Hello,

We rent cleaning machines to supermarkets, hospitals and railway stations. We need a driverless floor scrubber with its own service dock, about 1,000 sets a year.

The robot should pick up crumbs and labels, scrub and dry the floor in one pass, at 1,700 m² an hour or more. It has to scrub for 3 hours on a charge and be charged again within 2 hours. It carries 45 litres of clean water and takes 45 litres of dirty water back. The public walks behind it, so it may leave no wet floor, even where it turns round. Between halls it climbs 5% ramps, not cleaning, with both tanks full.

It must pass a 900 mm doorway, be no longer than 1,000 mm, and no taller than 1,250 mm, so that people can see over it. Robot and dock together may weigh 230 kg empty, because of our tail lifts.

The dock has to charge, fill and empty the robot with nobody present. It gets 600 mm of wall, a 230 V, 10 A socket, a 10 mm cold water hose and a 19 mm waste hose. The drinking water must be protected to EN 1717.

Our machines get knocked into racking, stand in detergent and are looked after by shop staff. They must be able to take out the main scrubbing brushes and clear caught rubbish without tools, and push the robot away when its battery is flat.

We can pay about 15,000 euros a set. We understand that you have machining, sheet metal, tube work, welding and coating in house, and regular suppliers for castings, forgings, pressings, extrusions, plastic and rubber parts, printed parts, springs and electronics.

Regards,
Fleet purchasing

# The design

**What has to be moved, powered and lifted**

1. **Pace.** A 550 mm scrubbing width at 1 m/s covers 0.55 × 3,600 = 1,980 m²/h, against 1,700 asked.

2. **Ramp.** I budget 170 kg for the robot and 30 kg for the dock. With both tanks full the robot weighs 260 kg. A 5% ramp takes 128 N and rolling, at an assumed 2%, takes 51 N: 179 N in all.

3. **Energy.** A 24 V, 80 Ah battery holds 1,920 Wh, or 640 W for 3 h. In lead-acid, at about 35 Wh/kg, it would weigh 55 kg and bring the set to 235 kg, over the limit. The lithium iron phosphate pack weighs 20 kg.

**Fitting water, battery and brushes into one metre**

4. **Battery under the tanks.** Behind them, its 177 mm would make the robot, 876 mm without its side brushes, 1,053 mm long. So it lies on the chassis plate, under a 5 mm shelf that carries the clean tank in front and the waste tank behind. The height limit leaves room for that.

5. **Two driven wheels and a castor.** Two 170 mm hub motors give 10 N m each; the ramp needs 179 × 0.085 / 2 = 7.6 N m. A single steered drive wheel with the same motor would push with only 118 N. Spring brakes hold the robot, and a latching hand lever on each axle frees it for pushing.

6. **Rollers, not discs.** Between castor and drive wheels there are about 287 mm. One 550 mm disc doesn't fit. Two small discs would, but they push crumbs about. Two opposed 100 mm rollers, 115 mm apart, fit there under a 262 mm hood, which also covers the tray that they throw rubbish into.

**Keeping both rollers on the floor**

7. **Parallel links.** On a single 150 mm arm, a 5 mm rise would tilt the deck by 1.9° and lift one roller nearly 4 mm more than the other. Two yokes, one above the other, keep the deck level.

8. **Floor load.** A deck weight of 155 N and two 46 N springs give 247 N. With an assumed friction of 0.25, each roller needs 123 × 0.25 × 0.05 = 1.5 N m. A 200 W motor with a 3:1 toothed belt gives 1.8 N m.

9. **Bearings.** At the 5 N m peak the belt pulls 175 N, 20 mm outside the outer bearing. That bearing takes 175 × 28.4 / 8 = about 620 N, to which the belt's pretension is added; a 6000 bearing carries over 1.5 kN at rest.

10. **Lift.** Raised by 40 mm, the springs push with 80 N each, so the actuator lifts about 315 N of its 750 N. Its pin runs in slotted forks, which leave the deck free to follow the floor.

**Drying behind the wheels**

11. **A squeegee that gives way.** It is about 700 mm wide, and its wall rollers stand outside the covers, where they will meet racking. Bolted rigidly, it would take every blow. It swings 20° each way in curved tracks, centred ahead of the axle so that it passes behind the wheels, and two springs bring it back. It pulls out of open notches if it snags.

12. **A propped waste tank.** If the suction hose blocks, the 13 kPa blower loads the tank's front wall with about 0.43 × 0.5 × 13,000 = 2.8 kN. Two 63 mm pipes welded through the tank prop front and rear wall against each other.

**Meeting the dock blind**

13. **Ports over one another.** Side by side, three ports with their collars take 552 of the 600 mm before any gap or frame. Stacked, they fit a 234 mm panel in a dock 520 mm wide.

14. **Clean water.** A 12 mm stem enters a 38 mm funnel. The funnel's nozzle swings in a rubber mount: 3° over 189 mm gives 10 mm to either side.

15. **Current.** 80 Ah at 55 A takes 1.5 h. Nickel-plated brass strips, one above the other, are pressed together with 36 N each, by two springs a strip. After 5 mm the dock meets a rim that leads the push into the tank cage, not into the cover.

16. **Drinking water.** The mains ends in free air, 50 mm above an open break tank, and the dock's pump draws from that tank. A check valve alone would leave a closed path from dirty water to the mains.

**Making 1,000 a year**

- Frame and dock frame: mostly S235 sheet, laser cut, bent, welded and powder coated. Press tools would have to be paid back by the price; cut sheet needs none.
- Plates of deck and squeegee, in the splash: 304 sheet, made the same way.
- The robot's tanks and the dock's sump: rotomoulded HDPE, with generous corners and ports cut afterwards. The tools cost less than blow moulds.
- Covers: injection-moulded ABS, mostly 3.2 to 3.9 mm thick and drafted. Formed sheet would need its pegs and bosses glued on. Large mouldings have 5.3 mm holes for M4 screws, to take up shrinkage.
- Contact carrier and dock contact block: flame-retardant PA6-GF30.
- Bearing housings and brush hubs: turned 6061. Roller shafts: 303.
- Lid seals: die-cut foam. Squeegee blades: die-cut natural rubber.
- Bought: hub motors, castors, actuators, roller and side brush motors, brushes, blower, pumps, valves, battery, charger, computer, lidar, cameras and drivers.

**Cables and hoses**

- The main circuit uses 16 mm² cable, on studs but for the battery's keyed plug. The stop button opens the contactor, and the wheel brakes close.
- Looms pass chassis and upper deck in 25 and 33 mm grommets, with slack at deck and lid.
- Pump line, fill line and float switch enter the clean tank through its roof. Only the welded hand-drain elbow lies below water.

**Assembly and service**

1. Weld and coat the chassis; fit wheels, yokes and actuators.
2. Build deck and squeegee arm apart and pin them on from below; then slide the squeegee on from behind.
3. Fit castor, side brushes, electronics and blower.
4. Add shelf, tanks and cage, then drain valve, fill inlet and contacts.
5. Fit the front shell; slide the battery in from the right and bolt its gate.
6. Fit the other covers; the side panels and lower side covers go on last, because they come off for service.
7. Build the dock from its base upward.

The lower side covers pull off magnets by hand. Behind them, thumb screws free the debris tray and the rollers. Two star knobs free the squeegee.

**Check against the brief**

The model doesn't yet have the larger battery that is due before release: it still has the 80 Ah one, with the charger, shelf, tanks and dock ports that suit it.

- Pace: met on straight runs, 1,980 m²/h. That leaves 60 × (1 − 1,700 / 1,980) = 8 minutes an hour for turns, for lifting the rollers and running on ahead of them, and for scrubbing those places on another lane; to be tested. Lanes that overlap by 78 mm would use it all up, so the route must be worked out before release.
- 3 h of scrubbing: missed at full design load, where blower and rollers take about 640 W by themselves, before the roller motors' losses. With the blower throttled, to be tested. Before release the battery must grow to hold three hours of the whole draw, with drive, computer and losses, and shelf, tanks and the dock's ports must rise to make room for it. The charger must grow with it, within the socket's 10 A.
- Charging in 2 h: 1.5 h at full current for 80 Ah; the slower end of the charge is to be tested. At 10 A the socket feeds about 55 × 10 / 8 = 69 A, or 138 Ah in 2 h at most; whether that fills the larger battery must still be checked.
- 45 L each way: missed by estimate. The tanks hold 48 L to the brim, but between its floats the clean tank gives 0.42 × 0.41 × 0.247 m, about 42 L, and the waste tank's float also trips below the brim. Both tanks must grow, or their floats move; to be tested.
- Crumbs and labels: to be tested.
- Dry floor: straight runs to be tested. By estimate the squeegee covers the rollers' track down to a 0.6 m turning radius. In tighter turns it can leave a wet strip, and shutting off the water ahead of them only limits it. That comes with a squeegee that gives way, but people could slip on the strip. So ahead of any tighter turn the controller must shut off the water, lift and stop the rollers and, once they are off the floor, run 0.6 m straight on with the squeegee down; if the way is blocked, it must wait. Only the water shut-off is laid down so far. From the hood's front edge to the rear blade is 148 + 427 = 575 mm, so the blade passes all that the rollers have wetted before the robot turns. That, and drips from the lifted rollers, are to be tested. The floor of that run and of the turn stays unscrubbed, so the route must cover it with another lane.
- Ramp: met, 7.6 of 10 N m, or 8.5 if the robot grows by 30 kg. The brakes' holding torque is to be tested.
- Doorway: met, 750 mm over the side brushes and 796 mm with the squeegee fully swung.
- Length: met, under 950 mm: 890 mm at the worst swing, and at most 54 mm for the side brushes' tips ahead of the nose. Height: met, about 1,100 mm; the larger battery may add up to 150 mm.
- Mass: not shown; 200 of 230 kg is a budget. A 138 Ah battery takes 20 × 58 / 80 = 15 kg of the 30 kg left, and charger, shelf and tanks take more. The parts must be added up before release, and the set weighed.
- Dock width: met with its door shut, 520 mm. Its service door swings about 155 mm past the flank, where 600 mm of wall leaves 80 mm at most; you must tell us whether it may open beyond that, or the door must change.
- Unattended service and supplies: the 1,700 W charger draws about 8 A with its losses, and both hose sizes fit; docking is to be tested.
- EN 1717: a 50 mm air gap; approval to be tested.
- No tools: met for rollers and debris tray. Blades and side brushes need a hexagon key.
- Pushing by hand: to be tested. The two brake levers free the wheels, but the lifts lock themselves, so a deck and squeegee left down will drag. The controller must be made to raise both before the battery is flat.
- Knocks and detergent: a 50 × 5 mm steel beam backs the nose, and the plates of deck and squeegee are 304; to be tested.
- Price: not costed; the set must be priced against the 15,000 euros before release. Cut sheet without press tools, rotomoulded tanks and bought drives serve it.
- Weak spot: changing the battery means taking off several right and rear covers and the gate, the price of keeping it low and the robot short.

design.py (build123d, millimetres) builds the pieces and their assembly, and ends with product, the parts list, where each made piece names the folder of its shop programs. Its other words: bodies: what moves as one, the first standing still; joins: how the copies of a body hold; joints: a tree, each at 0 in the pose drawn; loops: pins that close a linkage; couples: gears, screws, belts and cables; rolls: how it runs on the floor; springs: their two ends; cables: drawn only; order: each copy with the way it comes from, and how far; show: about six seconds of the product at work; along: threaded on before the wire is fixed; beside: lies by the product; carries: the load of its use; yearly: how many are made in a year; spec: the ratings, loads, sizes and flows of such a product; drives: what moves each axis; tools: tool points with their payload. Part 1 of 8:

FILE: design.py
"""Driverless floor scrubber with its service dock. The robot's front is toward -y, its left flank toward +x."""

import math
from functools import cache

from build123d import *


# ---------------------------------------------------------------- covers of the robot
WALL = 3.5  # large mouldings
SIDE_WALL = 3.9  # the side panels, where the melt runs furthest
THIN = 2.5  # small mouldings
SEAM = 1.0  # between two covers
BOND = 0.1  # glue line
DRAFT = 1.0

# A plan is four corner circles joined by bowed sides.
# Rows: height, front circle (x, y, radius), rear circle (x, y, radius).
BOWS = (1200, 1100, 700)  # radii of nose, flank and tail
TOP_BOWS = (1200, 1100, 4000)
LOWER = [(40, 133, -216, 150, 111, 158, 226), (205, 133, -216, 150, 111, 158, 226), (275, 133, -216, 139, 110, 159, 221)]
UPPER = [(280, 153, -249, 98, 73, 145, 234), (322, 151, -248, 105, 72, 150, 240), (1040, 110, -218, 92, 42, 246, 206)]
HOLLOW = [(322, 0), (482, 3), (642, 22), (802, 48), (962, 62)]  # height, and how far the hollow flank's rear circle lies inside UPPER's
HOLLOW_STEP = 0.8  # the creases never quite run out
REAR = [(260, 110, 159, 222), (380, 98, 167, 216), (500, 90, 171, 210), (620, 83, 171, 201), (740, 77, 152, 187), (860, 70, 90, 165)]  # height, rear circle
REAR_SPLAY = 71.5  # lets the rear shell draw off its core

SLOT_LOW, SLOT_HIGH = 235, 291  # the lidar's slot
TOP_SLOPE, TOP_HEIGHT = 8, 982
TOP = Pos(0, 0, TOP_HEIGHT) * Rot(TOP_SLOPE, 0, 0)  # frame of brow, light strip, collar and lid; its z = 0 is the covers' upper edge

LOWER_SEAM_Y, LOWER_REAR_X = -181, 200
FRONT_HEM, SIDE_HEM, ARCH_HEM, HIP = 67, 54, 130, 264  # lower edges of the covers, and the seam at the hip
ARCH_Y = (237, 285)  # the lower edge rises over the squeegee
BUMPER_Z, BUMPER_HALF, BUMPER_OUT, BUMPER_RUN, BUMPER_WALL = 93, 22, 19, 3.1, 2.8  # run: degrees along the flank's bow
CORE = [(38, -245), (112, -192), (250, 64), (284, 68)]  # one wall of the wedge in the slot

SEAM_LOW, SEAM_HIGH = (-268, 291), (-238, 949)  # front shell to side panel (y, z)
WING_FOOT, WING_LEAN = (86, 300), 0.38  # the side panel's rear edge: a point (y, z), and y for each mm of z
WING_TIP = [(333, 950, 20), (334, 975, 20), (296, 1024, 8)]
SHIELD_FOOT, SHIELD_LEAN = (122, 300), 0.44  # the rear shell's front edge
CREASE_TOP = [(200, -300, 872), (248, -106, 899), (265, 110, 922)]
CREASE_REAR = [(270, 190, 835), (286, 126, 670), (298, 61, 517), (313, -24, 265)]
CREASE_SLOPE = 0.6  # the hollow's walls open outward
POD_FACE = Plane((269, 100, 847), z_dir=(0.12, -0.66, -0.75))
POD_OUTLINE = [(22, 917), (112, 868, 420), (180, 778), (213, 880, 30), (194, 917, 30), (154, 933, 20)]
POD_CABLE, POD_CABLE_D = (135, 858), 10
GRILLE_AT, GRILLE_SIZE, GRILLE_PITCH, GRILLE_HOLE = (246, 877), (50, 66), 6.5, 4.4
GROOVE_AT, GROOVE_SIZE, GROOVE_TURN = (278, 965), (62, 9), -50
STRIP_SCREWS = [(296, 121, 351), (277, 192, 534), (250, 238, 654)]  # the back of each screw cup
STRIP_SINK, STRIP_END = 4.5, 8  # the strips end short of the middle, where they would have no draft

BROW_LOW, BROW_HIGH, BROW_END = -74, 13, -168
BROW_CHIN, BROW_TEMPLE = 166, 193  # half widths at its lower and upper edge
BROW_WALL, BROW_BLEND = 2.7, 14
SCOOP_OUTLINE = [(82, 770, 24), (100, 597, 20)]  # half width, height and corner radius, above and below
SCOOP_FLOOR = [(-327, 790), (-327, 718), (-316, 678), (-341, 590)]  # (y, z): camera seat, downward face, speaker face
BEZEL_Z, BEZEL_SIZE, BEZEL_HIGH = 743, (160, 46), 7
EYE_SLOT, EYE_SIDE, EYE_SIDE_X = (78, 19), (15, 19), 61
DOWN_Z, DOWN_SIZE = 699, (80, 19)
SPEAKER_Z, SPEAKER_GRID, SPEAKER_PITCH, SPEAKER_HOLE = 638, (17, 6), (6, 6), 2.6

LIGHT = [(BROW_HIGH + BOND, 115, -223, 92.5, 43, 246, 206), (26, 115, -223, 84, 43, 246, 198)]
DECK_Z, LID_TOP = 27, 91  # tops of collar and lid
COLLAR = [(-6, 115, -222, 87, 187, 222, 60), (DECK_Z, 115, -222, 76, 182, 216, 52)]
LID_TRAY = [(29.5, 115, -221, 58, 168, 218, 24), (48, 115, -221, 61, 170, 219, 25), (57, 115, -221, 67, 172, 220, 28)]
LID_ROOF = [(57, 115, -221, 67, 172, 220, 28), (63, 115, -221, 66.5, 172, 220, 27.5), (LID_TOP, 104, -180, 50, 44, 134, 30)]
STOP_Y, POWER_Y = 43, -18  # buttons on the lid

# ---------------------------------------------------------------- fixings of the covers
PEG_D, PEG_BORE, PEG_PAST = 8.6, 4.8, 9  # pegs press into rubber grommets
SLIP_PEG_D = 7.6  # the lower side covers come off daily, for tray and rollers: their pegs only guide, and magnets hold them
MAGNET_D, MAGNET_H, MAGNET_SINK, MAGNET_PLATE_W = 20, 6, 3.6, 40
BOSS_D, BOSS_PILOT = 8, 3.3  # for 4.2 tapping screws
GROMMET_HOLE, GROMMET_BORE, GROMMET_LIP = 12, 8, 2
BRACKET_T, BRACKET_W, BRACKET_FOOT, BRACKET_UP, BRACKET_LONG = 2, 26, 30, 36, 120
CUP_D, CUP_HOLE, CUP_FLOOR = 9, 4.5, 2.5  # sunk seats of M4 screws
COVER_HOLE = 5.3  # for M4 in the large mouldings: it takes up the scatter of their shrinkage
CHASSIS_Z, CHASSIS_T = 220, 6  # underside
UPPER_DECK_Z, UPPER_DECK_T = 291, 5
SHELF_Z, SHELF_T = 408, 5
RING_T = 4
RING_Z = DECK_Z - WALL - RING_T  # in TOP
PEG_LOW, PEG_MID, PEG_HIGH = CHASSIS_Z - BRACKET_LONG, CHASSIS_Z - BRACKET_UP, UPPER_DECK_Z + UPPER_DECK_T + BRACKET_UP
# Each point is the middle of a hole in a bracket's outer face; the other side is its mirror image.
LOWER_FRONT_PEGS = [(125, -348, PEG_MID), (125, -348, PEG_LOW)]
LOWER_SIDE_PEGS = [(290, -140, PEG_MID), (250, 296, PEG_MID)]
SIDE_MAGNETS = [(314, 144, z) for z in (PEG_MID, PEG_LOW)]  # behind the way out of the debris tray
LOWER_REAR_PEGS = [(160, 360, PEG_MID), (60, 372, PEG_MID)]
FRONT_PEGS = [(135, -336, PEG_HIGH)]
POST, FRONT_POST, REAR_POST = 25, (100, -266), (120, 249.5)  # the cage's square tubes
FRONT_SCREWS = [(FRONT_POST[0] + POST / 2 + BRACKET_UP, -290, 918)]
SIDE_PEGS = [(248, -205, PEG_HIGH), (290, -20, PEG_HIGH)]
SIDE_HOOKS = [tuple((TOP * Pos(x, y, RING_Z - BRACKET_UP)).position) for x, y in ((216, 228), (194, -160), (222, 10))]
SHIELD_SCREWS = [(175, 350, SHELF_Z + SHELF_T + BRACKET_UP), (130, 370, SHELF_Z - BRACKET_UP)]
PANEL_SCREWS = [(REAR_POST[0] + POST / 2 + BRACKET_UP, y, z) for y, z in ((274, 870), (278, 985))]
RING_SCREWS = [(130, -230), (195, -40), (195, 140)]  # in TOP
HINGE_X, HINGE_Y, HINGE_Z, HINGE_W, HINGE_T = 95, 257, DECK_Z + 8, 60, 5
HINGE_FIXED, HINGE_MOVING = (42, 0), (18, -32)  # screws, from the hinge's middle
HINGE_PLATE, HINGE_PLATE_T = (60, 24), 2  # clamps the tray over the whole of the moving leaf
HINGE_RIB_Y, HINGE_RIB_T, HINGE_RIB_TOP = 130, 1.6, 55  # a rib on each side of a hinge's seat leads its torque into the tray's floor and wall
LID_SCREWS, LID_CUP_Z = [(85, -150), (110, 10), (128, 110)], 62  # all outside the seals
LID_MAGNET, LID_BOSS_TOP = (60, -240), 42  # two of 50 N hold the lid down; its seals push back with 76 N there at most
NECK_Y, NECK_SIZE, NECK_R, NECK_RIM = 132, (220, 160), 40, 16  # the waste tank's mouth, in TOP
FILLER_Y, FILLER_D, VENT_D = -85, 110, 6
LID_CABLE, LID_CABLE_D = (0, 231), 14
TAPE_LEAD, TAPE_LEAD_D = (210.5, -178, 17), 3  # through the collar, behind the LED tape

# ---------------------------------------------------------------- the robot's rear
DRAIN_WINDOW_Z, DRAIN_WINDOW = 366, (170, 66)
PAD_Z, PAD_PITCH, PAD_SIZE, PAD_T, PAD_STUDS = 575, 40, (98, 17), 10, 60  # contact strips of robot and dock
PAD_SEAT_Y, PAD_SEAT, PAD_THREAD, PAD_PILOT = 360, (150, 104), 6.7, 7.9
PAD_BACK_Y, PAD_TRAVEL, PAD_STOP, STUD_HOLE = 366.5, 6.5, 5, 8.4  # the robot's strips can give 6.5; after 5 the dock's block meets the carrier's rim
PAD_BRACKET_Y, PAD_BRACKET_T, PAD_BRACKET_H, PAD_WINDOW = 345, 5, 100, (90, 62)  # the bracket takes that push into the cage's rear posts
PAD_FLANGE, PAD_RIM, PAD_RIM_R, PAD_WALL, PAD_SCREWS = (160, 90), (131, 85), 10, 3, (146, 56)
PAD_GUIDE, PAD_TUBE = (13, 3.5), (18, 13)  # diameter and length under the carrier's floor; outside and bore round a spring
PAD_SPRING_D, PAD_SPRING_WIRE, PAD_SPRING_COILS, PAD_SPRING_FREE = 12, 1, 6, 30  # 36 N on each strip when docked
PAD_SPRING_L, PAD_SLEEVE_L = PAD_BACK_Y - PAD_BRACKET_Y - PAD_WALL, PAD_BACK_Y - PAD_BRACKET_Y + PAD_GUIDE[1]
SLEEVE_D, SLEEVE_BORE, SLEEVE_FLANGE = 8, 5.3, (13, 3.5)  # an M5 screw clamps lug, sleeve and strip, with no plastic between them
LUG_T, LUG_REACH, LUG_BARREL, WASHER_T = 1.2, 14, (9, 16), 1
FUNNEL_Z, INLET_D, INLET_L, STEM_D, STEM_TIP = 879, 28, 44, 12, 102  # the stem finds the window of the dock's probe from 10 mm to either side
REAR_EYE_Z, REAR_EYE_D = 925, 14
PANEL_SIDE = [(192, 590), (331, 956), (296, 1018), (290, 1018)]  # (y, z) of the dark rear panel
DISPLAY_SIZE = (190, 48)

# ---------------------------------------------------------------- covers of the dock
DOCK = Pos(525, 715, 0)
DOCK_W, DOCK_D = 520, 310
DOCK_WALL = 3.2
DOCK_HEM, DOCK_SEAM_Z = 77, 498
DOCK_SLOPE = 7
DOCK_EAVE = Pos(0, 0, 947) * Rot(DOCK_SLOPE, 0, 0)  # seam under the rim
DOCK_RIM_H, DOCK_NECK_H, DOCK_NECK_IN = 20, 45, (20, 28)
DOCK_CAP = DOCK_EAVE * Pos(0, 0, DOCK_RIM_H + DOCK_NECK_H)  # the cap's underside
DOCK_CAP_IN, DOCK_CAP_T, DOCK_FLAP_R, DOCK_STOP_Y = 19, 3, 32, -44
FACE_HALF, FACE_LOW, FACE_TOP, FACE_R, FACE_Y, FACE_T = 117, 199, 934, 32, -156, 3
BEAD_Y, BEAD_IN, BEAD_OUT, BEAD_FOOT, LEDGE = -167, 10, 20, 38, 16  # the raised frame round the face panel
MARK_X, MARK_Z, MARK_SIZE = (50, 100), 251, (26, 60)
PROBE_Z, CONTACT_Z, SPOUT_Z = 876, PAD_Z, 360
PORTS = {PROBE_Z: (164, 80, 34), CONTACT_Z: (146, 116, 36), SPOUT_Z: (152, 80, 34)}  # width, height, corner radius at the collar
COLLAR_STEPS = [(15, 9), (8, 20)]  # how far each step of a port's collar stands round it, and out of the panel
PROBE_TIP, CONTACT_TIP, SPOUT_TIP, NOSE_ROUND = -338, -279, -272, 4
SPOUT_TRAY, SPOUT_GUTTER = (24, 70), (20, 56)  # height from SPOUT_Z and half width
SPOUT_TAIL, SPOUT_OUTLET, SPOUT_SCREW = -38, (0, -75), (92, -112)
SPOUT_SPIGOT, SPOUT_LIFT = (41, 12), 9  # outside and length: it hangs into the sump, and is lifted out of it
PORT_PLATE_Y, PORT_SCREW_X = -143.5, 45
DOOR_Y, DOOR_Z, DOOR_R = (-106, 125), (608, 834), 45
POCKET_Y, POCKET_Z, POCKET_X = (-97, 38), (630, 698), 226
LOCK_Y = -50
DOOR_PIVOT, DOOR_LUGS, DOOR_LUG_T, DOOR_PIN_HOLE = (201, 106), (640, 800), 3, 5.2
PLINTH = [(44, 0), (51, 0.5), (54, 6), (DOCK_HEM - SEAM, 7)]  # height, inset
PLINTH_BUFFER = (20, 6)  # in the middle of its front
PLINTH_OPENING, PLINTH_SCREWS = (360, 256), [(215, -45), (215, 45)]
DOCK_FLANGE_Y, DOCK_FIX_X = 120, 156  # flanges of the dock's uprights
DOCK_LOW_PEGS, DOCK_HIGH_PEGS, DOCK_REAR_SCREWS = (125, 460), (540, 700, 845), (200, 580, 775)  # heights
DOCK_TOP_Z, DOCK_RIM_PEGS = 940, [(195, -75), (195, 75)]
WALL_PAD_Z, WALL_PAD_HOLE = (408, 875), 17
LOUVRE, LOUVRE_PITCH, LOUVRE_COUNT, LOUVRE_Z = (50, 4), 10, 19, (370, 430, 800, 860)  # air for the charger

# ---------------------------------------------------------------- running gear
WHEEL_D, WHEEL_W, WHEEL_Y, WHEEL_SEAT_X, WHEEL_GAP = 170, 54, 205, 210, 8
WHEEL_PCD, WHEEL_PILOT = 62, 30
RELEASE_STUB, RELEASE_Z, RELEASE_L = 16, (66, 76), 48  # the brake's hand lever on the axle's outer end, behind the lower side cover
CASTOR_Y = -268
BRUSH_AT, BRUSH_R, BRUSH_TUFTS, BRUSH_Z = (215, -272), 160, 10, (36, 56)
BRUSH_MOTOR_Z, BRUSH_BRACKET_T, BRUSH_HUB_D, BRUSH_BORE, BRUSH_SET_Z, BRUSH_SCREW_R = 92, 4, 58, 8.02, 6, 20
BRUSH_SLOT_TURN = 30  # the gear motors slide in from behind, inside the bumper's beam

# ---------------------------------------------------------------- beam behind the bumper
BEAM_CROWN, BEAM_KNEE, BEAM_END = (0, -378.5, 1100), (242.5, -347.5, 135), (294, -184)  # corners of its outer face, and inside radii
BEAM_Z, BEAM_T, BEAM_NOTCH = (76, 126), 5, (58, 94)  # notch for the castor: half width and height
BEAM_POST_TURN, BEAM_POST_END, BEAM_POST_TOP = 4.5, 10, (8, 70)  # degrees from the middle, mm from the end, and where a post meets the chassis

# ---------------------------------------------------------------- brush deck
DECK_Y, ROLLER_PITCH, ROLLER_D, ROLLER_L = -32.5, 115, 100, 550
ROLLER_Z = ROLLER_D / 2
HOOD_TOP, HOOD_T, HOOD_HALF, HOOD_X, END_T = 110, 3, 115.5, 276.5, 4
END_FOOT, ARCH_D, IDLER_SCREW = 16, 102, (32, 103.5)  # a roller slides out through the arch behind its idler plate
TRAY_Y, TRAY_Z, TRAY_LIP, TRAY_PLAY, TRAY_SCREW = (77, 114), (22, 77), 46, 0.6, (96, 90)
DECK_SPRING_Y, DECK_SPRING_D, DECK_SPRING_WIRE, DECK_SPRING_COILS, DECK_SPRING_FREE = (-108, 24), 38, 2.5, 9, 164  # 46 N each, and 155 N of weight: 25 kg
SPRING_SEAT = (32, 2, 15)  # tube: outside, wall, length
SPRAY_AT, SPRAY_D, SPRAY_INLET_X, SPRAY_INLET_D, SPRAY_HOLES, SPRAY_JET = (DECK_Y - 100.5, 98), 14, 75, 10, 11, 1.5
BEARING = (10, 26, 8)  # 6000, stainless and sealed: bore, outside, width
CARTRIDGE_D, CARTRIDGE_FLANGE, CARTRIDGE_IN, CARTRIDGE_SCREW_R = 34, (58, 3), 16, 23.5
DOG_AF, DOG_END, STUB_END, IDLER_END = 18, -40, 24, 2
ROLLER_PLAY = 1  # at each end: the PP core grows in warm water
BELT_PITCH, BELT_W, BELT_TEETH, PULLEY_TEETH, BELT_CENTRES, PULLEY_Z = 3, 9, 115, (20, 60), 110.85, 3.5  # HTD 3M, 3:1
MOTOR_Z = ROLLER_Z + math.sqrt(BELT_CENTRES**2 - (ROLLER_PITCH / 2) ** 2)
BELT_TURN, BELT_TAKE_UP = math.degrees(math.atan2(MOTOR_Z - ROLLER_Z, ROLLER_PITCH / 2)), 3  # the motor slides along the belt
MOTOR_D, MOTOR_L, MOTOR_PCD, MOTOR_PILOT, MOTOR_SHAFT, MOTOR_FLAT = 57, 115, 38, 25, 8, 0.5
PULLEY_HUB_L, PULLEY_FLANGE_T, PULLEY_FACE = 7.5, 1.2, 10.3
PULLEYS = {PULLEY_TEETH[0]: (MOTOR_SHAFT, 14, 3), PULLEY_TEETH[1]: (BEARING[0], 33, 5)}  # bore, hub, set screw
GUARD_OUT, GUARD_T, GUARD_HALF, GUARD_POSTS = 25, 2, 98, [(-30, 100), (-91, 32), (-12, 34)]
IDLER_GUARD_OUT, IDLER_POST = 20, (34, 16)  # its two posts stand across the bearing from each other
GUARD_FOOT, SKIRT_L, SKIRT_Z = 18, 82, (1, 29)  # at the lift's lower end switch, all steel is still 6 mm off the floor
GUARD_FACE = [(-5, GUARD_FOOT), (-5, 98), (17, MOTOR_Z + 9), (-8, MOTOR_Z + 19), (-GUARD_HALF, 60), (-GUARD_HALF, GUARD_FOOT)]  # between its bends
GUARD_GAP, GUARD_RELIEFS = 5, (1, 4.5, 1, 1, 1, 1)  # its rim ends over the motor's screws, and stops so far short of each corner

# ---------------------------------------------------------------- lifts
HANGER_X, HANGER_T, LINK_T, LINK_W = 110, 10, 6, 20
BUSH = (8, 10, 7.5, 15, 1)  # bore, outside, length, flange, its thickness
BUSH_PLAY = 0.7  # between a bush's flange and its welded hanger, on each side
LINK_X = HANGER_X + BUSH_PLAY + BUSH[4]
YOKE_Y, YOKE_Z, YOKE_L, YOKE_TAIL, YOKE_DROP, YOKE_BEND = -172, (200, 164), 150, 36, 32, 10
YOKE_TURN = -math.degrees(math.asin(YOKE_DROP / YOKE_L))
YOKE_PIN_Y = YOKE_Y + math.sqrt(YOKE_L**2 - YOKE_DROP**2)
FORK_X, FORK_T, FORK_PIN_Z, FORK_FLOAT, ARCH_PIN_Z = 10.5, 4, 28, 16, 37
DECK_LIFT, SQUEEGEE_LIFT = 40, 19  # from the floor to the inner end switch; the outer one is set 10 mm below the floor

# ---------------------------------------------------------------- squeegee but for its end
ARM_PIVOT, ARM_X, ARM_Z, ARM_Y, ARM_ROD_Y = (175, 110), 130, 55, (186, 272), 267
SWING_Y, SWING = 30, 20  # the squeegee runs in curved tracks about a centre over the deck, and so passes behind the wheels
TRACK_R, TRACK_W, TRACK_SPREAD, ARM_EDGE_R, PAD_SHEET = (196, 264), 10.4, 11, 284, 2.5
CARRIER_T, KNOB_AT = 8, (53.5, 333)
SPRING_X, SPRING_Y, SPRING_Z, SPRING_POST, SPRING_TONGUE = 12, (170, 312), 34, 8, 14  # the arm's tongue reaches so far past the front posts
SPRING_D, SPRING_WIRE, SPRING_COILS, SPRING_FREE = 18, 2.5, 31, 106  # two give 0.8 N m a degree, and keep the blade in the wet track
BLADE_CENTRE_Y, BLADE_R, BLADE_ARC, BLADE_T, BLADE_TAIL = -56, (449, 480), 45.3, 3, 7  # radii of the channel's outside, half its angle
BODY_T, BAND_T, BLADE_SCREWS, BLADE_SCREW_Z = 4, 1.5, range(-39, 40, 13), 27
BODY_TOP = ARM_Z - PAD_SHEET - CARRIER_T
GUIDE_R, GUIDE_D = 470.5, 45  # the wall rollers stand on the arc's ends, proud of blade and band
GUIDE_AT = (GUIDE_R * math.sin(math.radians(BLADE_ARC)), BLADE_CENTRE_Y + GUIDE_R * math.cos(math.radians(BLADE_ARC)))
SUPPORT_AT, SUPPORT_D, SUPPORT_W, SUPPORT_STEM = (110, 452), 40, 16, (54, 84)  # two castors carry weight and suction; their nuts set the blades' bend
SUPPORT_TRAIL, SUPPORT_CROWN, SUPPORT_RACE = 10, 44, 26  # they swivel, and so don't steer the squeegee
SUPPORT_Z, SUPPORT_FOOT_Y, SUPPORT_ARM_W = 66, 390, 30
SPIGOT_Y, HOSE_D, SUCTION_Y = 364, 32, BLADE_CENTRE_Y + sum(BLADE_R) / 2 - 1.5
SUCTION_SCREW = (55, SUCTION_Y - 3)

# ---------------------------------------------------------------- water and air
TANK_WALL, TANK_R, TANK_FOOT_R, TANK_BLEND, TANK_HALF = 6, 24, 12, 4, 227
TANK_Z = SHELF_Z + SHELF_T
CLEAN_Y, CLEAN_TOP, CLEAN_HALF = (-250, 9), 900, 192
WASTE_Y, WASTE_ROOF, WASTE_HALF, WASTE_RIB = (14, 236), -38, 205, (98, 276)  # the roof lies in TOP
TIE_Z, TIE_D, TIE_WALL, TIE_PROUD = (570, 760), 63, 5.8, 3  # two welded pipes prop front and rear wall against the blower's 13 kPa
TIE_BACK = (WASTE_RIB[1], 246)  # where each leaves the rear wall
SEAL_T, SEAL_W = 9, 7  # under the lid
NECK_SEAL_T, NECK_SEAL_W, SEAL_GAP = 20, 14, 13.5  # squeezed by 6.5, so that they still seal on a tank that is 1% short
NECK_TOP, NECK_ROUND = RING_Z - SEAL_GAP, 8
RISER_AT, RISER_Z, RISER_WALL = (55, 170), (-627, -50), 2  # in TOP
FLOAT_BEND_R, FLOAT_RISE, FLOAT_SEAT, FLOAT_D, FLOAT_CAGE = 27, 18, 9, 38, 66  # heights from the riser's top; the cage hangs under its seat
ELBOW_R = 40
BASKET_H, BASKET_WALL, BASKET_SLEEVE, BASKET_SPIGOT = 75, 2, 22, 16
FILTER_T = 8  # a foam sock over the float's cage keeps mist and lint from the blower
BLOWER_AT = (TOP * Pos(-116, RISER_AT[1], RISER_Z[0] - ELBOW_R)).position
BLOWER_D, BLOWER_L, BLOWER_PCD, BLOWER_OUTLET = 114, 72, 90, 38
DRAIN_Z, DRAIN_D, DRAIN_Y, DRAIN_SCREW = 438, 25, (266, 300), (33, 322)
OUTFALL_Y, OUTFALL_HOLE_Y, OUTFALL_HOLE_D = (352, 428), 408, 15  # it empties downward into the dock's spout, with 20 L/min at most
BARB_D, BARB_THREAD, THREAD_HOLE, INLET_SIZE = 10, 12, 12.5, (70, 32, 15)
CLEAN_OUTLET, CLEAN_INLET, CLEAN_SWITCH = (150, -110), (150, -40), (-110, -70)
RINSE_AT, WASTE_SWITCH = (-150, 110), (-150, 60)  # in TOP
DIP_Z, DIP_WALL = (TANK_Z + TANK_WALL + 6, CLEAN_TOP + 20), 1.5
# Each tank has a drain hose behind the left panel: it is taken from its clip, uncapped and lowered.
HAND_DRAIN_Y, HAND_DRAIN_Z, HAND_DRAIN_OUT, HAND_DRAIN_BARB, HAND_DRAIN_FLANGE = (-42, 108), 440, 22, 36, 28  # y: clean tank, waste tank
HAND_DRAIN_BEND, CLIP_Y, CLIP_Z, CLIP_D, CLIP_W, CLIP_OUT = 96, (-128, -38), 700, 25, 14, 17  # both clips are on the clean tank
WASTE_FLOATS, CLEAN_FLOATS, SUMP_FLOATS = (18,), (18, 438), (70,)  # depths under the roof
PUMP_AT, PUMP_SIZE = (258, 158), (60, 104, 62)
VALVE_AT, VALVE_SIZE = (250, 268), (36, 40, 50)

# ---------------------------------------------------------------- frame and electrics
PILLAR_D, PILLAR_THREAD, PILLAR_PILOT, FOOT_PLATE, FOOT_REACH = 20, 18, 24, 10, 80
LIGHT_T, CORE_T, CORE_POST_T, INLET_BAR_T, POST_WALL, POST_R = 3, 3, 5, 4, 2, 3
FRONT_PILLAR, REAR_PILLAR, MID_PILLAR = (FRONT_POST[0] - FOOT_REACH, FRONT_POST[1]), (REAR_POST[0] + FOOT_REACH, REAR_POST[1]), (222, -1)
SHELF_HALF = 229
RAIL_T, RAIL_AHEAD, RAIL_CUT = 4, 20, 62  # the right rail starts so far up its slope, over the battery's way out
BATTERY_Y, BATTERY_HALF, BATTERY_H = (15, 192), 200, 175  # it slides out to the right, under shelf and tanks
BATTERY_FOOT, BATTERY_FOOT_T, BATTERY_TOE = (72, 120), 5, 17  # a toe under the keeper on the left, a foot with two screws on the right
BATTERY_SCREWS, GATE_SCREWS = ([(x, y) for y in (86, 108)] for x in (-250, -280))
BATTERY_SOCKET, BATTERY_POLES = (14, 159), (60, 80, 105, 130)  # length and height; y of plus, CAN, charging pole and minus
BAY_PLAY, GATE_FOOT, GATE_END, GATE_TOP = 3, (78, 118, 270), 135, 365  # foot: from y to y, and inward to x
LIDAR_Y, LIDAR_SCREW_X = -320, 18
CAMERA_SCREW, DOWN_SCREW = (50, -312, 786), (60, -305, DOWN_Z)
EAR_T, EAR_OUT = 4, 7  # mounting ears of the bought boxes
COMPUTER_AT, COMPUTER_SIZE = (-135, -155), (140, 100, 52)
DRIVER_AT, DRIVER_SIZE = (125, -45), (120, 76, 34)
CONTACTOR_AT, CONTACTOR_SIZE = (0, -205), (46, 44, 60)
DRIVER_SOCKETS, DRIVER_STUD = (-46, -29, 29, 46), 11
FUSE_AT, BLOWER_FUSE_AT, BOARD_FUSE_AT, FUSE_SIZE = (0, -150), (-240, -48), (240, -138), (46, 26, 28)
BUS_AT, BUS_SIZE, BUS_PITCH = (-243, -138), (70, 26, 28), 24
ISOLATOR_AT, ISOLATOR_SIZE, ISOLATOR_KNOB = (-250, 240), (46, 46, 36), 30  # its knob hangs under the chassis, behind the lower right cover
BOARD_AT, BOARD_SIZE, BOARD_T, BOARD_HOLES, BOARD_LIFT = (135, -155), (150, 110), 1.6, (140, 100), 8
LOOM_HOLE, LOOM_D = (42, -108), 33  # through upper deck and chassis
MAST_HOLE, MAST_D = (150, -268), 25  # through the shelf
HOSE_HOLE, SUCTION_HOLE, OUTER_HOLE, REAR_HOLE = (75, 225), (10, 330), (150, -60), (148, 312)
EDGE_LEAD_X, EDGE_LEAD_D, EDGE_T, PLUG_PITCH, PLUG_Y = 102, 14, 14, 14, 46
AERIAL_X, AERIAL_SIZE = 65, (45, 12, 1.5)
STOP_HOLE, POWER_HOLE = 22.3, 16.2
STOP_HEAD, DOCK_STOP_HEAD = (30, 21), (38, 29)  # diameter and height

# ---------------------------------------------------------------- inside of the dock but for feet, anchors and drain
DOCK_BASE_T, DOCK_T, DOCK_WEB_X, DOCK_FLANGE_X = 5, 2, 130, 176
DOCK_FEET = [(168, -98), (168, 90)]
WALL_PAD_Y, WALL_PAD_STUD = 216, 80
LONG_NUT = 30  # reaches through the rear shell, for a jam nut to draw against
ANCHOR_X, ANCHOR_W, ANCHOR_Y, ANCHOR_Z, ANCHOR_HOLE_Z = 55, 92, -55, 6, 26
DOCK_DRAIN, DOCK_DRAIN_Z = (122, 20), 3  # lets spills out of the cabinet
SERVICE_Z, SERVICE_Y, SERVICE_X = 102, 126, 52
WASTE_HOSE, WASTE_BORE, WASTE_SPIGOT, WASTE_THREAD = 19, 15, 22, 25  # from the sump through the pump to the sewer hose
SUMP_Z, SUMP_SIZE, SUMP_Y, SUMP_OUTLET = 160, (250, 210, 176), -8, (0, 0)
SUMP_WALL, SUMP_INLET_D, SUMP_SWITCH, SUMP_HATCH, SUMP_HATCH_D = 4, 46, (-92, -20), (0, 30), 76
CHARGER_Z, CHARGER_SIZE = 737, (206, 150, 76)
CONTROL_Z, CONTROL_SIZE = 448, (160, 86, 40)
DOCK_PUMP_SIZE, RINSE_PUMP_AT = (150, 64, 62), (40, 440)
WASTE_PUMP_SIZE, WASTE_PUMP_AT = (120, 64, 70), (-40, 0)
DOCK_VALVE_AT, WEB_HOLE, DOCK_CONTACTOR_AT = (-60, -72), (90, 138), (92, PAD_Z)
PUMP_LEAD_HOLE, FILL_HOLE, OVERFLOW_HOLE = (35, 565), (86, FUNNEL_Z), (68, 421)  # in the web
# The mains ends in free air, 50 mm over an open break tank (air gap to EN 1717, type AA); the pump draws from that tank.
BREAK_X, BREAK_SIZE, BREAK_R, BREAK_Z = -186, (90, 120), 10, (590, 790)
BREAK_INLET, BREAK_SWITCH, BREAK_OUTLET, BREAK_SCREW = (-176, -22), (-176, 22), (-170, -25), (-172, 68)
BREAK_BRACKET_TOP, BREAK_BRACKET_HALF, BREAK_FLOATS = 868, 76, (125, 215)
OVERFLOW_AT, SUMP_OVERFLOW = (-204, 764), (-87, -62)  # (x, z) on its front wall; a hose leads from there into the sump
FUNNEL_Y, FUNNEL_MOUTH, FUNNEL_THROAT, FUNNEL_HUB = PROBE_TIP + 5.5, 38, 12.5, 30
FUNNEL_CONE, FUNNEL_SEAT, FUNNEL_L, FUNNEL_SET = 13, 21.5, 42, 35  # from its mouth; the nozzle's end stops on the seat
GLAND_W, NOZZLE_LEAD = 3.15, (0.6, 1.6)  # the lead-in on the nozzle's end, across and along
STEM_GLAND, NOZZLE_GLAND = (16, 16), (25, 20)  # each groove's start from the mouth, and its diameter: both rings are squeezed by a sixth
STEM_RING, NOZZLE_RING = (11.3, 2.4), (15.3, 2.4)
NOZZLE_D, NOZZLE_WALL, NOZZLE_THREAD, NOZZLE_RELIEF = 16, 3, 12, (13, 25)
NOZZLE_Y = (FUNNEL_Y + FUNNEL_SEAT, -30)  # its hose joint lies behind the charger, not over it
MOUNT_HOLE, MOUNT_LIP, NOZZLE_COLLAR = 30, 5, (28, 12)  # it swings in a rubber mount: 3 degrees move the funnel by 10 mm
EARTH_AT, TAG_T = (100, 62), 0.8
LOCK_Z = sum(POCKET_Z) / 2
TAB_T = 4

# ---------------------------------------------------------------- catalogue units
# swivel castor 125
CASTOR_D = 125  # wheel diameter
CASTOR_W = 37  # tread width
CASTOR_H = 155  # total height, floor to plate top
CASTOR_PL = 100  # plate length
CASTOR_PW = 85  # plate width
CASTOR_PT = 3  # plate thickness
CASTOR_HX = 80  # bolt holes apart, along the plate's length
CASTOR_HY = 60  # bolt holes apart, along its width
CASTOR_HOLE = 9  # bolt hole
CASTOR_OFF = 38  # axle behind the swivel axis
CASTOR_HUB = 44  # hub length, between the fork's legs
CASTOR_AXLE = 10  # axle bolt
CASTOR_T = 3  # fork sheet thickness
CASTOR_RACE = 64  # diameter of the swivel bearing
CASTOR_RH = 11  # height of the swivel bearing
# planetary gear motor 42
GEAR_D = 42  # gearbox diameter
GEAR_MOTOR = 41.8  # motor diameter
GEAR_GEAR = 50  # gearbox length, longer with each stage
GEAR_CAN = 67  # motor length behind it
GEAR_ENC = 0  # encoder's length behind the motor, without its plug; 0 without one
GEAR_SHAFT = 8  # shaft diameter
GEAR_FLAT = 7  # shaft thickness at the flat
GEAR_CUT = 16  # length of the flat
GEAR_E = 22  # shaft length from the front face
GEAR_BOSS = 25  # centring boss diameter
GEAR_BH = 2.5  # centring boss height
GEAR_PCD = 32  # bolt circle
GEAR_N = 4  # tapped holes
GEAR_MS = 4  # thread of the holes
GEAR_DEEP = 8  # depth of the holes
# linear actuator, stroke 50
ACT_RET = 155  # pin to pin, drawn in; with the stroke added when out
ACT_PIN = 6.4  # pin holes
ACT_LUG = 20  # rear eye's width and thickness
ACT_SLOT = 0  # slot across both eyes for a flat tab, 0 in solid eyes that go inside a fork
ACT_ROD = 20  # rod diameter, also the front eye's thickness
ACT_TUBE = 33  # tube diameter
ACT_MOTOR = 38  # motor diameter
ACT_OFF = 38  # tube's axis to motor's axis
ACT_CAN = 58  # motor length above the gearbox
ACT_GEAR = 30  # gearbox height
# levelling foot M8 x 40
FOOT_M = 8  # thread diameter, M
FOOT_PITCH = 1.25  # thread pitch
FOOT_STUD = 40  # length of thread above the hexagon
FOOT_D = 40  # base diameter
FOOT_H = 21  # height from the floor to the hexagon's top
FOOT_RIM = 3.6  # height of the base's rim
FOOT_AF = 10  # hexagon for the spanner, across flats
FOOT_HEX = 5  # height of the hexagon
FOOT_BALL = 12  # ball diameter
FOOT_PAD = 0  # thickness of the rubber pad under the base, 0 for none
# cam lock 19 x 16
LOCK_D = 19  # barrel's thread
LOCK_FLAT = 16  # barrel across its two flats
LOCK_L = 16  # barrel length under the head
LOCK_HEAD = 23  # head diameter
LOCK_HEADH = 2.5  # head height
LOCK_PLUG = 13  # plug diameter
LOCK_AF = 22  # nut across flats
LOCK_NUT = 3  # nut thickness
LOCK_DOOR = 2  # door thickness that the nut is drawn for
LOCK_CAM = 35  # cam length from the plug's axis
LOCK_CAMW = 16  # cam width
LOCK_CAMT = 2  # cam thickness
LOCK_OFFSET = 0  # cam's tip stands back from its root by; turned over, it stands forward
LOCK_SCREW = 8  # cam screw's head, across flats
LOCK_KEYW = 7.5  # key blade width
LOCK_KEYL = 16  # key blade length in the plug


# ================================================================ shapes that the pieces are built from
SIDES = (1, -1)
ON_FLOOR = (Align.CENTER, Align.CENTER, Align.MIN)
SIDE_VIEW, FRONT_VIEW = Plane.YZ, Plane.XZ  # sketches in (y, z) and in (x, z)
FAR = 1500


def both(points):
    """The points and their mirror images across x = 0."""
    return [(s * p[0], *p[1:]) for p in points for s in SIDES]


def symmetric(points):
    """A closed outline from its right half."""
    return [*points, *((-p[0], *p[1:]) for p in reversed(points))]


def shape(points):
    """A face through corners (u, v) or (u, v, radius)."""
    corners = [Vector(p[0], p[1]) for p in points]
    ends = []
    for k, (p, corner) in enumerate(zip(points, corners)):
        if len(p) < 3 or not p[2]:
            ends.append((corner,))
            continue
        a, b = (corners[k - 1] - corner).normalized(), (corners[(k + 1) % len(corners)] - corner).normalized()
        half = math.acos(a.dot(b)) / 2
        reach = p[2] / math.tan(half)
        ends.append((corner + a * reach, corner + (a + b).normalized() * (p[2] / math.sin(half) - p[2]), corner + b * reach))
    edges = []
    for here, after in zip(ends, ends[1:] + ends[:1]):
        if len(here) == 3:
            edges.append(Edge.make_three_point_arc(*here))
        if (after[0] - here[-1]).length > 1e-6:
            edges.append(Edge.make_line(here[-1], after[0]))
    face = Face(Wire(edges))
    return face if face.normal_at().Z > 0 else -face


def panel(u0, u1, v0, v1, radius=0):
    return shape([(u0, v0, radius), (u1, v0, radius), (u1, v1, radius), (u0, v1, radius)])


def oblong(width, height, radius=None, at=(0, 0)):
    """A rectangle with round corners, or with half-round ends if no radius is given."""
    if radius is not None:
        return panel(at[0] - width / 2, at[0] + width / 2, at[1] - height / 2, at[1] + height / 2, radius)
    along, across = (Vector(1, 0), Vector(0, 1)) if width > height else (Vector(0, 1), Vector(-1, 0))
    half, r = along * abs(width - height) / 2, min(width, height) / 2
    ends = [[Vector(at) + (half + way * r) * s for way in (-across, along, across)] for s in SIDES]
    return Face(Wire([
        Edge.make_three_point_arc(*ends[0]), Edge.make_line(ends[0][2], ends[1][0]), Edge.make_three_point_arc(*ends[1]),
        Edge.make_line(ends[1][2], ends[0][0]),
    ]))


def prism(face, plane, start, end):
    """The face, drawn on the plane, from start to end along the plane's normal."""
    return Solid.extrude(plane.offset(start) * face, plane.z_dir * (end - start))


def taper(plane, *levels):
    """A ruled solid through (offset, face) levels along the plane's normal."""
    return Solid.make_loft([(plane.offset(offset) * face).outer_wire() for offset, face in levels], ruled=True)


def rod(at, way, start, end, d, d_end=None):
    """A cylinder or cone along a way through a point."""
    plane = Plane(at, z_dir=way).offset(start)
    return Solid.make_cylinder(d / 2, end - start, plane) if d_end is None else Solid.make_cone(d / 2, d_end / 2, end - start, plane)


def beyond(plane):
    """All that lies on the side that the plane's normal points to."""
    return prism(oblong(2 * FAR, 2 * FAR, 0), plane, 0, FAR)


def bow(a, b, radius):
    """Centre of the large arc that wraps the circles a and b, each (x, y, radius), on the right of the way from a to b."""
    way = Vector(b[0] - a[0], b[1] - a[1])
    p, q = radius - a[2], radius - b[2]
    along = (p * p - q * q + way.length**2) / (2 * way.length)
    centre = Vector(a[:2]) + way.normalized() * along + Vector(-way.Y, way.X).normalized() * math.sqrt(p * p - along * along)
    return centre.X, centre.Y, radius


def plan(row, inset=0, bows=BOWS):
    """The eight arcs of a row, on z = 0."""
    front, rear = row[1:4], row[4:7]
    corners = [(-front[0], *front[1:]), front, rear, (-rear[0], *rear[1:])]
    sides = [bow(corners[k], corners[(k + 1) % 4], r) for k, r in enumerate((*bows, bows[1]))]
    edges = []
    for k in range(4):
        side, start, corner, after = Vector(sides[k][:2]), Vector(corners[k][:2]), Vector(corners[(k + 1) % 4][:2]), Vector(sides[(k + 1) % 4][:2])
        for centre, radius, a, b in (
            (side, sides[k][2], start - side, corner - side), (corner, corners[(k + 1) % 4][2], corner - side, corner - after)
        ):
            a, b = a.normalized(), b.normalized()
            edges.append(Edge.make_three_point_arc(*(centre + way * (radius - inset) for way in (a, (a + b).normalized(), b))))
    return Wire(edges)


def hull(rows, inset=0, bows=BOWS, ruled=True):
    return Solid.make_loft([plan(row, inset, bows).translate((0, 0, row[0])) for row in rows], ruled=ruled)


def row_at(rows, z):
    low, high = next((a, b) for a, b in zip(rows, rows[1:]) if z <= b[0])
    return tuple(u + (v - u) * (z - low[0]) / (high[0] - low[0]) for u, v in zip(low, high))


def edge_line(foot, lean, z, back=0):
    """The point (y, z) of a slanted edge."""
    return foot[0] + lean * (z - foot[1]) + back, z


def drafted(d, length):
    return d + 2 * length * math.tan(math.radians(0.6 * DRAFT))


def pegs(points, way, reach=60, d=PEG_D):
    """Hollow pegs that point against the way, each with a ribbed shoulder that stops on its grommet."""
    made = []
    for at in points:
        rib = taper(
            Plane(at, z_dir=way), (GROMMET_LIP, oblong(GROMMET_HOLE, 1.6, 0)), (reach, oblong(drafted(GROMMET_HOLE, reach), drafted(1.6, reach), 0))
        )
        peg = rod(at, way, -PEG_PAST + 1, reach, d, drafted(d, reach + PEG_PAST)).fuse(rod(at, way, -PEG_PAST, -PEG_PAST + 1, d - 1.6, d), rib)
        made.append(peg.cut(rod(at, way, -PEG_PAST - 1, reach, PEG_BORE, drafted(PEG_BORE, -reach - PEG_PAST))))
    return made


def bosses(points, way, reach=45):
    """Bosses for tapping screws, cored down to the wall."""
    return [
        rod(at, way, 0, reach, BOSS_D, drafted(BOSS_D, reach)).cut(rod(at, way, 0, reach, BOSS_PILOT + 0.1, drafted(BOSS_PILOT + 0.1, -reach)))
        for at in points
    ]


def cups(points, way, wall=0, reach=50):
    """The room of sunk screw seats whose backs are the points; with a wall, the room and a skin round it, CUP_FLOOR thick for a full WALL."""
    grow = CUP_FLOOR * wall / WALL
    return [rod(at, way, CUP_FLOOR - grow, reach, CUP_D + 2 * grow, CUP_D + 2 * grow + 2) for at in points]


def through(points, way, d, start=-1, end=6):
    return [rod(at, way, start, end, d) for at in points]


def clipped(solids, room):
    """The solids, ended where they leave the room."""
    return [part for solid in solids for part in (solid & room).solids()]


def mirrored(part):
    with BuildPart() as other:
        add(part.mirror(Plane.YZ))
    return other.part


# ---------------------------------------------------------------- bodies of the robot's skin: each is the outside less an inset
@cache
def lower_body(inset):
    return hull(LOWER, inset)


@cache
def upper_body(inset):
    return hull(UPPER, inset)


@cache
def flank_body(inset):
    """The floor of the side panel's hollow."""
    rows = [(*row[:4], row[4] - depth * 0.6, row[5], row[6] - depth * 0.4) for row, depth in ((row_at(UPPER, z), depth) for z, depth in HOLLOW)]
    return hull(rows, inset + HOLLOW_STEP, ruled=False).fuse(hull(UPPER[:2], inset + HOLLOW_STEP))


@cache
def hollow_walls(inset):
    """The room inside the two creases."""
    levels = []
    for x in (185, 335):
        top = [Vector(x, y, z + (x - at) * CREASE_SLOPE + 1.2 * inset) for at, y, z in CREASE_TOP]
        rear = [Vector(x, y + (x - at) * CREASE_SLOPE + 1.25 * inset, z) for at, y, z in CREASE_REAR]
        corner = Vector(x, top[0].Y, rear[-1].Z)
        levels.append(Wire([
            Edge.make_spline(top), Edge.make_line(top[-1], rear[0]), Edge.make_spline(rear), Edge.make_line(rear[-1], corner),
            Edge.make_line(corner, top[0]),
        ]))
    return Solid.make_loft(levels, ruled=True)


@cache
def hollow(inset):
    return hollow_walls(inset).cut(flank_body(inset))


@cache
def side_body(inset):
    return (upper_body(inset) & beyond(Plane.YZ.offset(150 - inset))).cut(hollow(inset))


def brow_outline(grow):
    """Its flanks blend into the front shell's upper edge."""
    return shape(symmetric([
        (BROW_CHIN + grow, BROW_LOW - grow, 34 + grow), (BROW_TEMPLE + 0.8 * grow, -2 - 0.8 * grow, BROW_BLEND - grow), (BROW_TEMPLE + 80, 14 - grow),
        (BROW_TEMPLE + 80, 60),
    ]))


def brow_room(grow):
    """The brow's outline, drafted toward the front, in TOP."""
    return taper(FRONT_VIEW, (200, brow_outline(grow - 2)), (400, brow_outline(grow + 1.75)))

def scoop(inset):
    def rim(grow):
        (high_x, high_z, high_r), (low_x, low_z, low_r) = SCOOP_OUTLINE
        return shape(symmetric([(low_x + grow, low_z - grow, low_r + grow), (high_x + grow, high_z + grow, high_r + grow)]))

    floor = [(y + 1.04 * inset, z) for y, z in SCOOP_FLOOR]
    floor = [(floor[0][0], 830), *floor[1:], (-400, floor[-1][1] - 60), (-400, 830)]
    return taper(FRONT_VIEW, (305, rim(1.1 * inset - 8)), (365, rim(1.1 * inset + 13))) & prism(shape(floor), SIDE_VIEW, -200, 200)


@cache
def front_body(inset):
    recess = (TOP * brow_room(0.55 * inset)).cut(upper_body(inset + BROW_WALL + BOND))
    return (upper_body(inset) & beyond(FRONT_VIEW.offset(180 - inset))).cut(scoop(inset), recess)


def seam_plane(shift=0):
    """Between front shell and side panels; its normal points forward."""
    return Plane((0, SEAM_LOW[0] + shift, SEAM_LOW[1]), x_dir=(1, 0, 0), z_dir=(0, SEAM_LOW[1] - SEAM_HIGH[1], SEAM_HIGH[0] - SEAM_LOW[0]))


@cache
def pod_body(inset):
    return upper_body(inset).cut(beyond(POD_FACE.offset(-inset)))


@cache
def rear_body(inset, splay=0):
    """splay: its flanks stay wide toward the front."""
    return hull([(z, x + splay, y - 100, r - 70, x, y, r) for z, x, y, r in REAR], inset, ruled=False)


@cache
def strip_body(inset):
    low = prism(Face(plan((0, REAR[0][1], REAR[0][2] - 100, REAR[0][3] - 70, *REAR[0][1:]), STRIP_SINK + inset)), Plane.XY, CHASSIS_Z, REAR[0][0])
    return rear_body(STRIP_SINK + inset).fuse(low).cut(*cups(STRIP_SCREWS, (1, 0, 0), inset))


@cache
def shield_body(inset):
    width, height = PAD_SEAT
    seat = taper(
        FRONT_VIEW, (inset - PAD_SEAT_Y, oblong(width + 2 * inset, height + 2 * inset, 20 + inset, (0, PAD_Z))),
        (inset - PAD_SEAT_Y - 30, oblong(width + 2 * inset + 16, height + 2 * inset + 16, 28 + inset, (0, PAD_Z))),
    )
    return rear_body(inset, REAR_SPLAY).cut(seat, *cups(both(SHIELD_SCREWS), (0, 1, 0), inset))


@cache
def panel_body(inset):
    foot, tip, brow, ledge = PANEL_SIDE
    side = [
        (foot[0] - 1.07 * inset - 19, foot[1] - 50), (tip[0] - 1.1 * inset, tip[1] - 0.1 * inset, 12 - inset),
        (brow[0] - 0.6 * inset, brow[1] - inset, 6 - inset), (50, ledge[1] - inset), (50, foot[1] - 50),
    ]
    return prism(shape(side), SIDE_VIEW, -320, 320).cut(*cups(both(PANEL_SCREWS), (0, 1, 0), inset))


@cache
def lower_front_body(inset):
    shelf = Plane((0, LOWER_SEAM_Y, SLOT_LOW + 2 - inset), z_dir=(0, -math.tan(math.radians(DRAFT)), 1))
    return lower_body(inset).cut(beyond(shelf))


@cache
def bumper_body(inset):
    """A half-round bead along the nose and both corners, with round ends."""
    row = LOWER[0]
    corner = row[1:4]
    nose, flank = bow((-corner[0], *corner[1:]), corner, BOWS[0]), bow(corner, row[4:7], BOWS[1])
    turns = [math.degrees(math.atan2(corner[1] - y, corner[0] - x)) for x, y, _ in (nose, flank)]
    out, half = BUMPER_OUT - inset, BUMPER_HALF - inset
    crown = Edge.make_three_point_arc((0, 0, -half), (out, 0, 0), (0, 0, half))
    section = Face(Wire([crown, Edge.make_line((0, 0, half), (0, 0, -half))]))

    def station(circle, turn):
        return Pos(circle[0], circle[1], BUMPER_Z) * Rot(0, 0, turn) * Pos(circle[2] + BOND, 0, 0)

    def arc(circle, start, end):
        return Solid.revolve(station(circle, start) * section, end - start, Axis((*circle[:2], 0), (0, 0, 1)))

    quarter = Face(Wire([crown.trim(0.5, 1), Edge.make_line((0, 0, half), (0, 0, 0)), Edge.make_line((0, 0, 0), (out, 0, 0))]))
    wing = [
        arc(corner, *turns), arc(flank, turns[1], turns[1] + BUMPER_RUN),
        station(flank, turns[1] + BUMPER_RUN) * Solid.revolve(quarter, 180, Axis((0, 0, 0), (-1, 0, 0))),
    ]
    return arc(nose, -180 - turns[0], turns[0]).fuse(*wing, *(part.mirror(Plane.YZ) for part in wing))


def raised(rows, bottom=0, top=0):
    """The rows with the first and the last moved up."""
    return [(rows[0][0] + bottom, *rows[0][1:]), *rows[1:-1], (rows[-1][0] + top, *rows[-1][1:])]


@cache
def collar_body(inset):
    return hull(raised(COLLAR, -0.01 * inset, -inset), 1.06 * inset, TOP_BOWS)


@cache
def tray_body(inset):
    def seat(x, grow):
        return oblong(HINGE_W + 2 * grow, 80 + 2 * grow, 3 + grow, (x, HINGE_Y - 2))

    seats = [taper(Plane.XY, (DECK_Z, seat(s * HINGE_X, 2 + inset)), (DECK_Z + HINGE_T + 1 + inset, seat(s * HINGE_X, 1 + inset))) for s in SIDES]
    wells = [rod((x, y, 0), (0, 0, 1), DECK_Z, LID_CUP_Z - THIN + inset, 14 + 2 * inset, 10 + 2 * inset) for x, y in both(LID_SCREWS)]
    return hull(raised(LID_TRAY, inset, 0.01 * inset), 1.1 * inset, TOP_BOWS).cut(*seats, *wells), wells


@cache
def roof_body(inset):
    rim, eave, top = LID_ROOF
    return hull([(rim[0] - 0.01 * inset, *rim[1:]), (eave[0] - 0.7 * inset, *eave[1:]), (top[0] - inset, *top[1:])], inset, TOP_BOWS)


# ---------------------------------------------------------------- bodies of the dock's skin
def dock_plan(inset):
    return oblong(DOCK_W - 2 * inset, DOCK_D - 2 * inset)


def face_outline(grow, top=1100):
    return shape(symmetric([(FACE_HALF + grow, FACE_LOW - grow, FACE_R + grow), (FACE_HALF + grow, top)]))


@cache
def dock_body(inset):
    """The column, with the raised frame and the seat of the face panel."""
    bead = taper(FRONT_VIEW, (138, face_outline(BEAD_FOOT + 6 - 1.3 * inset)), (-BEAD_Y - inset, face_outline(BEAD_OUT - 0.5 * inset)))
    seat = taper(
        FRONT_VIEW, (-FACE_Y - FACE_T - BOND - inset, face_outline(0.6 + 0.5 * inset, 1110)), (1 - BEAD_Y, face_outline(BEAD_IN + 1.2 * inset, 1110))
    )
    return prism(dock_plan(inset), Plane.XY, 0, 1090).fuse(bead).cut(seat)


@cache
def dock_rear_body(inset):
    return prism(dock_plan(inset), Plane.XY, 0, 1090).cut(
        *cups(both([(DOCK_FIX_X, DOCK_FLANGE_Y, z) for z in DOCK_REAR_SCREWS]), (0, 1, 0), inset * WALL / DOCK_WALL)
    )


def door_outline(grow):
    (y0, y1), (z0, z1) = DOOR_Y, DOOR_Z
    return shape(
        [(y0 - grow, z0 - grow, DOOR_R + grow), (y1 + 2 * grow, z0 - grow, 3), (y1 + 2 * grow, z1 + grow, 3), (y0 - grow, z1 + grow, DOOR_R + grow)]
    )


@cache
def door_body(inset):
    def rim(grow):
        return panel(POCKET_Y[0] - grow, POCKET_Y[1] + grow, POCKET_Z[0] - grow, POCKET_Z[1] + grow, 20 + grow)

    return prism(dock_plan(inset), Plane.XY, 550, 900).cut(taper(SIDE_VIEW, (POCKET_X - inset, rim(inset - 2)), (POCKET_X + 40, rim(inset + 1))))


def dock_band(low, high, inset_low, inset_high):
    """A band of the column between two sloping planes, given by their heights over the eave."""
    rise = math.tan(math.radians(DOCK_SLOPE))
    z = DOCK_EAVE.position.Z
    column = taper(
        Plane.XY, (z + low - 40, dock_plan(inset_low - (inset_high - inset_low) * 40 / (high - low))),
        (z + high + 40, dock_plan(inset_high + (inset_high - inset_low) * 40 / (high - low))),
    )
    return column & prism(
        shape([(-200, z + low - 200 * rise), (200, z + low + 200 * rise), (200, z + high + 200 * rise), (-200, z + high - 200 * rise)]), SIDE_VIEW,
        -300, 300,
    )


@cache
def rim_body(inset):
    bead = taper(
        Plane.XY,
        *(
            (
                z,
                shape(symmetric([
                    (FACE_HALF + BEAD_OUT - grow - 0.5 * inset, BEAD_Y + grow + inset), (FACE_HALF + BEAD_FOOT + 6 - grow - 1.3 * inset, -138),
                    (FACE_HALF, -120 - inset),
                ])),
            )
            for z, grow in ((915, 0), (965, 1))
        ),
    )
    return dock_band(-30 - inset, DOCK_RIM_H - inset, inset - 0.6, inset + 0.5).fuse(
        bead.cut(beyond(Plane(DOCK_EAVE).offset((DOCK_RIM_H - inset) * math.cos(math.radians(DOCK_SLOPE)))))
    )


def port_outline(z, grow):
    width, height, radius = PORTS[z]
    return oblong(width + 2 * grow, height + 2 * grow, radius + grow, (0, z))


@cache
def face_body(inset):
    """The face panel with the stepped collars of the ports and the marker recesses."""
    collars = [
        taper(FRONT_VIEW, (-FACE_Y - 8, port_outline(z, grow + 0.6 - inset)), (out - FACE_Y - inset, port_outline(z, grow - 0.6 - inset)))
        for z in PORTS
        for grow, out in COLLAR_STEPS
    ]
    marks = [
        prism(oblong(*MARK_SIZE, 5, (x, MARK_Z)), FRONT_VIEW, -FACE_Y - 1, -FACE_Y + 1) for x, in both([(x,) for x in MARK_X])
    ] if not inset else []
    body = prism(panel(-200, 200, 100, 1000), FRONT_VIEW, 100, -FACE_Y - inset).fuse(*collars)
    return body.cut(*marks) if marks else body
